**Hand-over after the visit to the bakery wholesaler**

They supply craft bakeries and canteen kitchens, and want a cooling rack under their own label. Bread, cakes and biscuits go on it straight from the oven and must not turn damp underneath. It also stands over a tray while cakes are glazed. They expect 50,000 a year.

**Fit.** It has to go wherever a 600 x 400 mm bakery tray goes: outside 600 x 400 mm, +0/-2. Trolley and oven runners carry it under its two short sides and reach 30 mm in. Overall height is 25 mm at most.

**Use**
- At least 10 mm of air under the rim when it stands empty on a counter, and at least 75% of the area inside the rim open.
- Biscuits of 40 mm must lie level on it.
- Load is 4 kg, spread out or as one 240 mm cake in the middle, on the counter or on runners, up to 250 °C. No lasting bow.
- Under 4 kg spread out, sag of 5 mm at most, on the counter and on runners.
- 950 g at most, because staff carry several at once.
- It must not rock by more than 1 mm on a flat counter, scratch it, or catch hands and cloths.

**Environment.** Machine washed daily, with salt, fruit acid and strong detergent. No rust, and nothing that can flake into food. EU food contact rules (1935/2004) apply.

**Price.** 9 euros ex works at most. They compare offers line by line, so every extra piece and operation counts.

**Our side.** The usual wire-goods shop: presses, powder coating, spot, butt and TIG welding, tube and wire bending, polishing, straightening and cutting. Outside we have platers, plastic moulders, and suppliers of strip, tube, wire and fasteners.

## Design

## What the load does on runners

On a counter I can choose where the rack stands. On runners I can't: it hangs between its short sides, with the whole length as its span. That case sizes the rim.

The worst load is the 4 kg cake in the middle, 39 N, plus about 9 N of rack. Hot strength counts as well as cold, since the rack goes into the oven loaded. The 950 g limit pulls the other way, so each wire has to earn its diameter. Spread out, I rate the deck at 50 N, a quarter above the 4 kg asked for.

## A rim, a few bearers and a fine deck

Fine wires leave the deck open but can't span 600 mm alone. I therefore split the work:

- a closed **frame** of 5 mm wire, 599 x 399 mm outside, the middle of the tolerance;
- a **second wire** of 2 mm under each long side;
- three **cross rods** between the long sides, the middle one of 6 mm and the outer ones of 4 mm, dividing the length into four bays of 148.5 mm;
- 29 **deck wires** of 2 mm, running lengthwise over the rods and short sides.

| Choice | Option | Result |
| --- | --- | --- |
| Bearers | One rod, 297 mm bays | A bay's own sag under 4 kg spread grows 16-fold, from 0.1 to 1.5 mm. With 1.5 from the long sides and 0.7 from a 6 mm rod that makes about 3.7 mm, within the 5, but ten wires under a 1 kg loaf would dip by up to 3.5 mm, against 0.4 with three rods |
| | **Three rods** | Taken |
| Deck wire | 2.5 mm | Deck alone 0.67 kg, rack 1.17 kg: too heavy |
| | **2 mm** | Deck 0.43 kg; taken |
| Frame wire | 6 mm | Less sag on runners, but the rack weighs 1.07 kg: too heavy |
| | **5 mm** | Within the mass limit; sags more on runners |
| Long sides | Plain | About 8 mm of sag on runners, besides the rods' own: over the 5 mm |
| | **A second wire below** | About 2 mm, for 28 g; taken |
| Feet | Separate welded legs | 200,000 more pieces a year, and more welds in the loaded frame |
| | **Bent into the long sides** | No extra piece or joint; taken |

The deck pitch is 13 mm, so a 40 mm biscuit inside the rim always lies on three wires. The clear gap is 11 mm. With 2 mm at each long side for the second wires, the open area is (1 - 62/389) x (1 - 14/589) = 82%.

## Feet that keep out of the runners

The short sides must stay plain, because the runners touch them. Each long side therefore dips into two V-shaped feet, centred 54.5 mm from the ends. Their bends begin 34 mm from the ends, clear of the 30 mm runners.

Further in, the rack would tip. With feet 96 mm from the ends, about 0.93 x 203.5 / 93.5 = 2.0 kg over a short side would lift the other end of an empty rack, and hot bread could slide off. Here it takes 0.93 x 245 / 52 = 4.4 kg, more than the full load.

Standing a little inboard also helps on the counter. The overhanging ends balance part of the middle's load, and the bending moment there falls to about 65% of what feet at the very ends would give: (490²/8 - 52²/2) / (594²/8).

The feet drop 17.5 mm, which is the air gap under the frame; 11 mm of it is left below the second wires. The deck's top is then 24.2 mm above the counter. The tips are round wire bent to 7.5 mm on the centre line, so no cut end touches the worktop.

## A second wire under each long side

The second wire runs 8 mm below the long side, just inside it, and is welded to the inner flanks of both feet. When the long side sags, this wire is pulled taut and holds it up. Two spacers keep the 8 mm. They are 7 mm lengths of frame wire laid crosswise, 80 mm either side of the middle and so away from the rods' welds. Every joint is a plain crossing of two wires, as in the deck.

## Steel that springs back

Plated carbon steel is cheaper, but a chip in the plating at any of the crossings would rust and could flake. Stainless 304 needs no coating.

Temper matters as much as grade. Take the cake as a point load, carried by the long sides alone:

(39 N x 594/4 + 9 N x 594/8) / (2 x 12.3 mm³) = about 260 MPa

The second wires pull evenly from foot to foot, where the moment averages 63% of its peak. With 346 mm⁴ against the long sides' own 61, they take 0.63 x 346/407 = 54% of the peak. About 130 MPa is left in the long sides, thrust included.

A cross rod is worked harder. The middle one takes about 29 N of the cake over 240 mm. With free ends, 4 mm wire would see 29/4 x (390 - 120) / 6.28 mm³ = about 310 MPa.

Annealed 304 yields near 205 MPa cold and near 120 MPa at 250 °C, so it could keep a bow. Bright drawn wire has a proof stress of 500 MPa or more, and I estimate about 350 MPa at 250 °C. All the wires are drawn.

Even so, 310 MPa is too close to 350, and weld heat softens the wire locally. The middle rod is therefore 6 mm thick, for about 50 g more: 310 x (4/6)³ = 92 MPa, or 124 if the stiffer rod took the whole cake. Its ends are pressed to a height of 4 mm, to suit the 5 mm frame wire.

## Where to hide the soft seam

The frame's two ends have to be joined, and a butt weld anneals the wire there. In the middle of a long side it would meet the highest moment, and between a foot and a corner only 17 mm of wire is straight, too little for the welder's clamps. I put it in the right short side, 50 mm from the rear edge and midway between two deck wires. On runners this side lies on its support. If a loaded rack is lifted by the middles of its short sides, the seam sees 12 N x 47.5 mm / 12.3 mm³ = about 46 MPa. It has 33 mm of straight wire towards the corner and far more the other way. The middle of that side, among deck welds, sees 12 N x 197 mm / 12.3 mm³ = about 190 MPa, too much for softened wire at 250 °C. Either the short sides are stiffened, or a hot, loaded rack must be lifted near its corners.

## Keeping the deck flat

The outer rods' axes lie 0.5 mm above the frame's and the middle rod's 0.5 mm below, so the tops of 4, 5 and 6 mm wire are level. Every deck wire then touches all five supports. Food presses these joints together, so the welds mainly hold the pitch and keep the rectangle square.

The outermost deck wires are centred 182 mm from the middle. The straight part of a short side ends at 183 mm, so they still land on it.

Each deck wire is 598 mm long. It covers its end welds and stops 0.5 mm inside the outline.

## Pieces and processes

| Piece | Number | Material | Process | What it asks of the shape |
| --- | --- | --- | --- | --- |
| Frame | 1 | 304, drawn, 5 mm | CNC wire bending, butt weld, flash ground flush | One radius for all twelve foot bends; inside radius of one diameter; straight wire at the seam; 1.5 mm extra at each end for the upset |
| Cross rod | 2 | 304, drawn, 4 mm | Straightened, cut, resistance T welded | Square ends; 1 mm extra at each end, upset into a collar |
| Middle rod | 1 | 304, drawn, 6 mm | Straightened, cut, ends pressed, resistance T welded | Last 6 mm pressed to a height of 4 mm; 1 mm extra at each end |
| Spacer | 4 | 304, drawn, 5 mm | Cut, deburred, resistance welded | Laid across the wires, inside the outline |
| Second wire | 2 | 304, drawn, 2 mm | Straightened, cut, deburred, resistance welded | Laps the feet, so its length needs no fitting |
| Deck wire | 29 | 304, drawn, 2 mm | Straightened, cut, deburred, resistance welded in a comb jig | One length; diameters within 3 to 1 (6 to 2 at most here) |

At 50,000 racks there are 7.85 million crossings a year. Resistance welding with bar electrodes joins them in rows and needs no filler. The finished rack is electropolished whole, which cleans the weld colour off the stainless steel. Using one grade throughout lets it go through a single bath.

Only wire in coil is bought, in four stock diameters, and electropolishing from a plater. There are no fasteners, caps or feet to buy.

## Order of assembly

1. Bend the corners and feet. The feet come before the deck, because forming them draws the long sides in.
2. Butt weld the loop and grind the seam.
3. Clamp the frame square, spring the long sides slightly apart, lay in the rods and T weld them.
4. Turn the frame over. Weld the spacers under the long sides, then the second wires to the spacers and feet.
5. Turn it back, lay the deck wires in the comb jig and weld from the middle rod outwards.
6. Dress the wire ends, check the diagonals, and press the feet level on a flat plate.
7. Electropolish, rinse, dry and pack.

## Check against the brief

| Target | Verdict |
| --- | --- |
| 600 x 400 mm, +0/-2 | To be tested: 599 x 399 mm as drawn, 1 mm from either limit and nothing outside the frame; bent frames must be measured |
| Clear of 30 mm runners | Met: feet begin 34 mm in |
| Height 25 mm at most | To be tested: 24.2 mm as drawn; the bent feet may add 0.8 mm at most, so measure after levelling |
| 10 mm of air, empty | Met: 17.5 mm, and 11 mm below the second wires |
| 75% open | Met: 82% |
| 40 mm biscuits lie level | Met: three wires under each |
| Stands over a tray for glazing | Open: a tray up to 383 mm wide and, with the rack empty, 16 mm high fits beneath, but the feet come down on the edges of a 600 x 400 mm one. The buyer must say which tray is meant; for the full size the feet must be redesigned |
| 950 g at most | To be tested: about 118 cm³ of wire x 7.9 g/cm³ = about 0.93 kg. Only some 20 g is to spare, so a finished rack must be weighed |
| Sag of 5 mm, on the counter | To be tested: estimated at about 4 mm, 1 of the long sides and up to 3 of the outer rods; without the second wires it would be about 6.5 mm |
| Sag of 5 mm, on runners | To be tested: with plain long sides, 5 x 48 N x 594³ / (384 x 195,000 x 84 mm⁴) = about 8 mm, frame and deck wires sharing the load. The second wires add 2 x 2.7 mm² x 8² to the 84 mm⁴, which makes 430 and leaves about 2 mm in the middle and 1.5 mm at the outer rods. These rods add up to about 3 mm of their own, so about 4.5 mm in all; elastic |
| No lasting bow, up to 250 °C | Open: about 130 MPa in the long sides and 92 to 124 MPa in the middle rod, against an estimated 350 MPa for drawn wire when hot. Weld heat softens the wire locally, and annealed 304 yields near 120 MPa at 250 °C, less than the 130 at the middle rod's T welds and the 124 at its deck crossings. These stresses must come down, or the wire be a grade that is stronger when annealed, such as 304LN, before the hot test can decide. Lifting a loaded rack by the middles of its short sides puts about 190 MPa there, so they must be stiffened, or a hot rack lifted near its corners |
| Rocking of 1 mm at most | To be tested: feet are pressed level on each rack |
| No scratching or catching | Open: round foot tips, deburred wire ends, flush seam; but a cloth may catch in the 4.5 mm slots above the second wires. These must be closed, for instance by an upright strip in place of wire and spacers, with mass and sag worked out anew |
| Washing and food contact | To be tested: bare 304, electropolished. Salt can attack it in the crevices at the crossings, so wash cycles must show whether 316L is needed; metal release must be measured for 1935/2004 |
| 9 euros | Not costed; served by bent-in feet, straight cut pieces and no bought parts, but the 6 mm rod adds a fourth wire size and a pressing, and the second wires and spacers add 300,000 pieces a year and 12 welds per rack. Wire, welding and electropolishing must be costed before release |

Besides the tray and the slots, two weak spots stay open. The sag on runners follows from keeping the 5 mm frame for its mass, and now hangs on the second wires. Frame, rods and deck must still be calculated together, and if the result passes 5 mm, the outer rods thickened and mass saved elsewhere: 5 mm rods would add about 43 g, more than is to spare. The hot test must look closely at the middle rod's T welds and at its crossings with the deck wires, where softened wire meets the highest moments. It must also cover the second wires and their welds, which take about 0.54 x 260 x 12.3 / 8 = 216 N.

design.py (build123d, millimetres) builds the pieces and their assembly, and ends with product, the parts list, where each made piece names the folder of its shop programs. Its other words: bodies: what moves as one, the first standing still; joins: how the copies of a body hold; order: each copy with the way it comes from, and how far; set: formed after fitting; carries: the load of its use; yearly: how many are made in a year; spec: the ratings, loads, sizes and flows of such a product.

FILE: design.py
"""Wire cooling rack: a welded stainless grid with four feet bent into its frame."""
from math import cos, radians, tan

from build123d import *


LENGTH, WIDTH = 599, 399  # outside of the frame: the middle of 600 x 400 +0/-2, for bakery trolleys and ovens

# Frame; bend radii are those of the wire's centre line
FRAME_D = 5
CORNER_R = 14
FOOT_SPACING = 490  # far enough apart that 4 kg on one end doesn't tip the rack
FOOT_DROP = 17.5  # clear height under the frame; 11 is left under the second wires
FOOT_ANGLE = 53  # slope of a foot's flanks
FOOT_R = 7.5
SEAM_Y = 149.5  # butt weld, ground flush; it softens the wire, so it lies in a short side, between two deck wires
SEAM_UPSET = 1.5  # length that the butt weld uses up at each end of the wire

# Cross rods
ROD_D = 4
ROD_COUNT = 3
ROD_UPSET = 1  # length that the T weld upsets into a collar at each end
COLLAR_L = 2
COLLAR_W = 6.5  # where the collar meets the frame
COLLAR_RUNOUT = 11  # its width, carried on to the frame's centre line
MIDDLE_D = 6  # the middle rod carries most of a cake
MIDDLE_COLLAR_L = 6  # its ends are pressed to the height of the other rods
MIDDLE_COLLAR_W = 9

# Deck
WIRE_D = 2
WIRE_COUNT = 29
WIRE_PITCH = 13
WIRE_LENGTH = LENGTH - 1  # the ends cover their welds and stay inside the frame's outline
WIRE_CHAMFER = 0.3  # deburred ends
SETDOWN = 0.3  # a wire sinks this far into its support at each crossing weld

# Second wires, of deck wire: one under each long side, from foot to foot, against sag
SECOND_DROP = 8  # from the frame's centre line to theirs
SECOND_LENGTH = 475  # the ends cover their welds on the feet
SPACER_LENGTH = 7  # of frame wire, laid crosswise between the frame and a second wire
SPACER_X = 80  # from the middle, away from the rods' welds

HALF_X, HALF_Y = (LENGTH - FRAME_D) / 2, (WIDTH - FRAME_D) / 2
V_DEPTH = FOOT_DROP + FOOT_R * (1 / cos(radians(FOOT_ANGLE)) - 1)  # to where the flanks would meet
V_HALF = V_DEPTH / tan(radians(FOOT_ANGLE))
SEAM = Vector(HALF_X, SEAM_Y, 0)
ROD_PITCH = 2 * HALF_X / (ROD_COUNT + 1)  # equal bays
ROD_SPAN = WIDTH - 2 * FRAME_D
ROD_RISE = (FRAME_D - ROD_D) / 2  # the tops of rods and frame are level
FRAME_Z = FOOT_DROP + FRAME_D / 2
ROD_Z = FRAME_Z + ROD_RISE
WIRE_Z = FRAME_Z + (FRAME_D + WIRE_D) / 2 - SETDOWN
MIDDLE_Z = FRAME_Z + (FRAME_D - MIDDLE_D) / 2  # its top is level too
SECOND_Y = HALF_Y - (FRAME_D + WIRE_D) / 2 + SETDOWN  # against the inside of the feet
SECOND_Z = FRAME_Z - SECOND_DROP
SPACER_Z = FRAME_Z - (SECOND_DROP + (FRAME_D - WIRE_D) / 2) / 2  # sinks equally into both wires


def frame_bends():
    """The corner point and radius of each bend, clockwise from the seam."""
    rear = [(Vector(-HALF_X, HALF_Y), CORNER_R)]
    for x in (-FOOT_SPACING / 2, FOOT_SPACING / 2):
        rear += [(Vector(x - V_HALF, HALF_Y), FOOT_R),
                 (Vector(x, HALF_Y, -V_DEPTH), FOOT_R),
                 (Vector(x + V_HALF, HALF_Y), FOOT_R)]
    rear += [(Vector(HALF_X, HALF_Y), CORNER_R)]
    front = [(point.rotate(Axis.Z, 180), radius) for point, radius in rear]
    return front + rear


def bend_frame_wire(points, radii, close):
    with BuildPart() as frame:
        with BuildLine() as centre_line:
            FilletPolyline(*points, radius=radii, close=close)
        with BuildSketch(Plane(centre_line.wire() @ 0, z_dir=centre_line.wire() % 0)):
            Circle(FRAME_D / 2)
        sweep(path=centre_line.wire())
    return frame.part


def make_frame():
    """The frame as butt welded: a closed loop."""
    points, radii = zip(*frame_bends())
    return bend_frame_wire(points, radii, close=True)


def make_rod_blank(length, diameter=ROD_D):
    with BuildPart() as blank:
        with BuildSketch(Plane.XZ):
            Circle(diameter / 2)
        extrude(amount=length / 2, both=True)
    return blank.part


def make_cross_rod(diameter=ROD_D, collar_length=COLLAR_L, collar_width=COLLAR_W):
    """The rod as welded: both ends are upset round the frame wire."""
    neck = ROD_SPAN / 2 - collar_length
    rise = (FRAME_D - diameter) / 2
    with BuildPart() as rod:
        with BuildSketch(Plane.XZ.offset(neck)):
            Circle(diameter / 2)
        for y, width in ((ROD_SPAN / 2, collar_width), (HALF_Y, COLLAR_RUNOUT)):
            with BuildSketch(Plane.XZ.offset(y)), Locations((0, -rise)):
                Ellipse(width / 2, ROD_D / 2)
        loft()
        with Locations((0, -HALF_Y, -rise)):
            Cylinder(FRAME_D / 2, 2 * COLLAR_RUNOUT, rotation=(0, 90, 0), mode=Mode.SUBTRACT)
        mirror(about=Plane.XZ)
        add(make_rod_blank(2 * neck, diameter))
    return rod.part


def make_deck_wire(length=WIRE_LENGTH):
    with BuildPart() as wire:
        with BuildSketch(Plane.YZ):
            Circle(WIRE_D / 2)
        extrude(amount=length / 2, both=True)
        chamfer(wire.edges().filter_by(GeomType.CIRCLE), WIRE_CHAMFER)
    return wire.part


def make_spacer():
    with BuildPart() as spacer:
        with BuildSketch(Plane.XZ):
            Circle(FRAME_D / 2)
        extrude(amount=SPACER_LENGTH / 2, both=True)
        chamfer(spacer.edges().filter_by(GeomType.CIRCLE), WIRE_CHAMFER)
    return spacer.part


if __name__ == "__main__":
    frame, rod, wire = make_frame(), make_cross_rod(), make_deck_wire()
    middle_rod = make_cross_rod(MIDDLE_D, MIDDLE_COLLAR_L, MIDDLE_COLLAR_W)
    spacer, second_wire = make_spacer(), make_deck_wire(SECOND_LENGTH)
    rod_places = GridLocations(2 * ROD_PITCH, 0, ROD_COUNT - 1, 1)  # either side of the middle rod
    spacer_places = GridLocations(2 * SPACER_X, HALF_Y + SECOND_Y, 2, 2)
    second_places = GridLocations(0, 2 * SECOND_Y, 1, 2)
    wire_places = GridLocations(0, WIRE_PITCH, 1, WIRE_COUNT)
    assembly = Compound(children=[
        Location((0, 0, FRAME_Z)) * frame,  # Frame-1
        *[Location((0, 0, ROD_Z)) * place * rod for place in rod_places],  # Cross rod
        Location((0, 0, MIDDLE_Z)) * middle_rod,  # Middle rod-1
        *[Location((0, 0, SPACER_Z)) * place * spacer for place in spacer_places],  # Spacer
        *[Location((0, 0, SECOND_Z)) * place * second_wire for place in second_places],  # Second wire
        *[Location((0, 0, WIRE_Z)) * place * wire for place in wire_places],  # Deck wire
    ])

MATERIAL = "stainless steel 304"
TEMPER = "bright drawn, Rp0.2 500 MPa or more"  # all wires: the rack is also carried by its short sides
FINISH = "polished stainless steel"  # electropolished as a whole after the last weld
RODS = [*[f"Cross rod-{n + 1}" for n in range(ROD_COUNT - 1)], "Middle rod-1"]
SPACERS = [f"Spacer-{n + 1}" for n in range(4)]  # front and rear by turns
SECONDS = ["Second wire-1", "Second wire-2"]  # front, rear
WIRES = [f"Deck wire-{n + 1}" for n in range(WIRE_COUNT)]

product = {
    "name": "Wire cooling rack",
    "yearly": 50000,
    "pieces": {
        "Frame": {"folder": "frame", "material": MATERIAL, "finish": FINISH},
        "Cross rod": {"folder": "cross_rod", "material": MATERIAL, "finish": FINISH, "set": True},
        "Middle rod": {"folder": "middle_rod", "material": MATERIAL, "finish": FINISH, "set": True},
        "Spacer": {"folder": "spacer", "material": MATERIAL, "finish": FINISH},
        "Second wire": {"folder": "second_wire", "material": MATERIAL, "finish": FINISH},
        "Deck wire": {"folder": "deck_wire", "material": MATERIAL, "finish": FINISH},
    },
    "bodies": {"rack": ["Frame-1", *RODS, *SPACERS, *SECONDS, *WIRES]},
    "joins": [
        # Resistance T welds, at both ends of each rod
        *[[rod, "Frame-1", "weld"] for rod in RODS],
        # Cross-wire resistance welds; the fused metal is drawn as an overlap of the two wires
        *[[support, wire, "weld"] for support in ["Frame-1", *RODS] for wire in WIRES],
        *[["Frame-1", piece, "weld"] for piece in [*SPACERS, *SECONDS]],
        *[[spacer, SECONDS[n % 2], "weld"] for n, spacer in enumerate(SPACERS)],
    ],
    "order": [
        {"put": ["Frame-1"]},  # already butt welded into a loop
        {"put": RODS, "from": [0, 0, 1], "travel": 20},
        {"put": SPACERS, "from": [0, 0, -1], "travel": 20},  # with the frame turned over
        {"put": SECONDS[:1], "from": [0, 1, -1], "travel": 20},  # from inside, on to spacers and feet
        {"put": SECONDS[1:], "from": [0, -1, -1], "travel": 20},
        {"put": WIRES, "from": [0, 0, 1], "travel": 20},  # in a comb jig; welded from the middle rod outward
    ],
    "carries": [{"on": WIRES, "newtons": 50}],  # 5 kg of baked goods, evenly spread
    "spec": {"size": [LENGTH, WIDTH, None], "grams": 930},
}
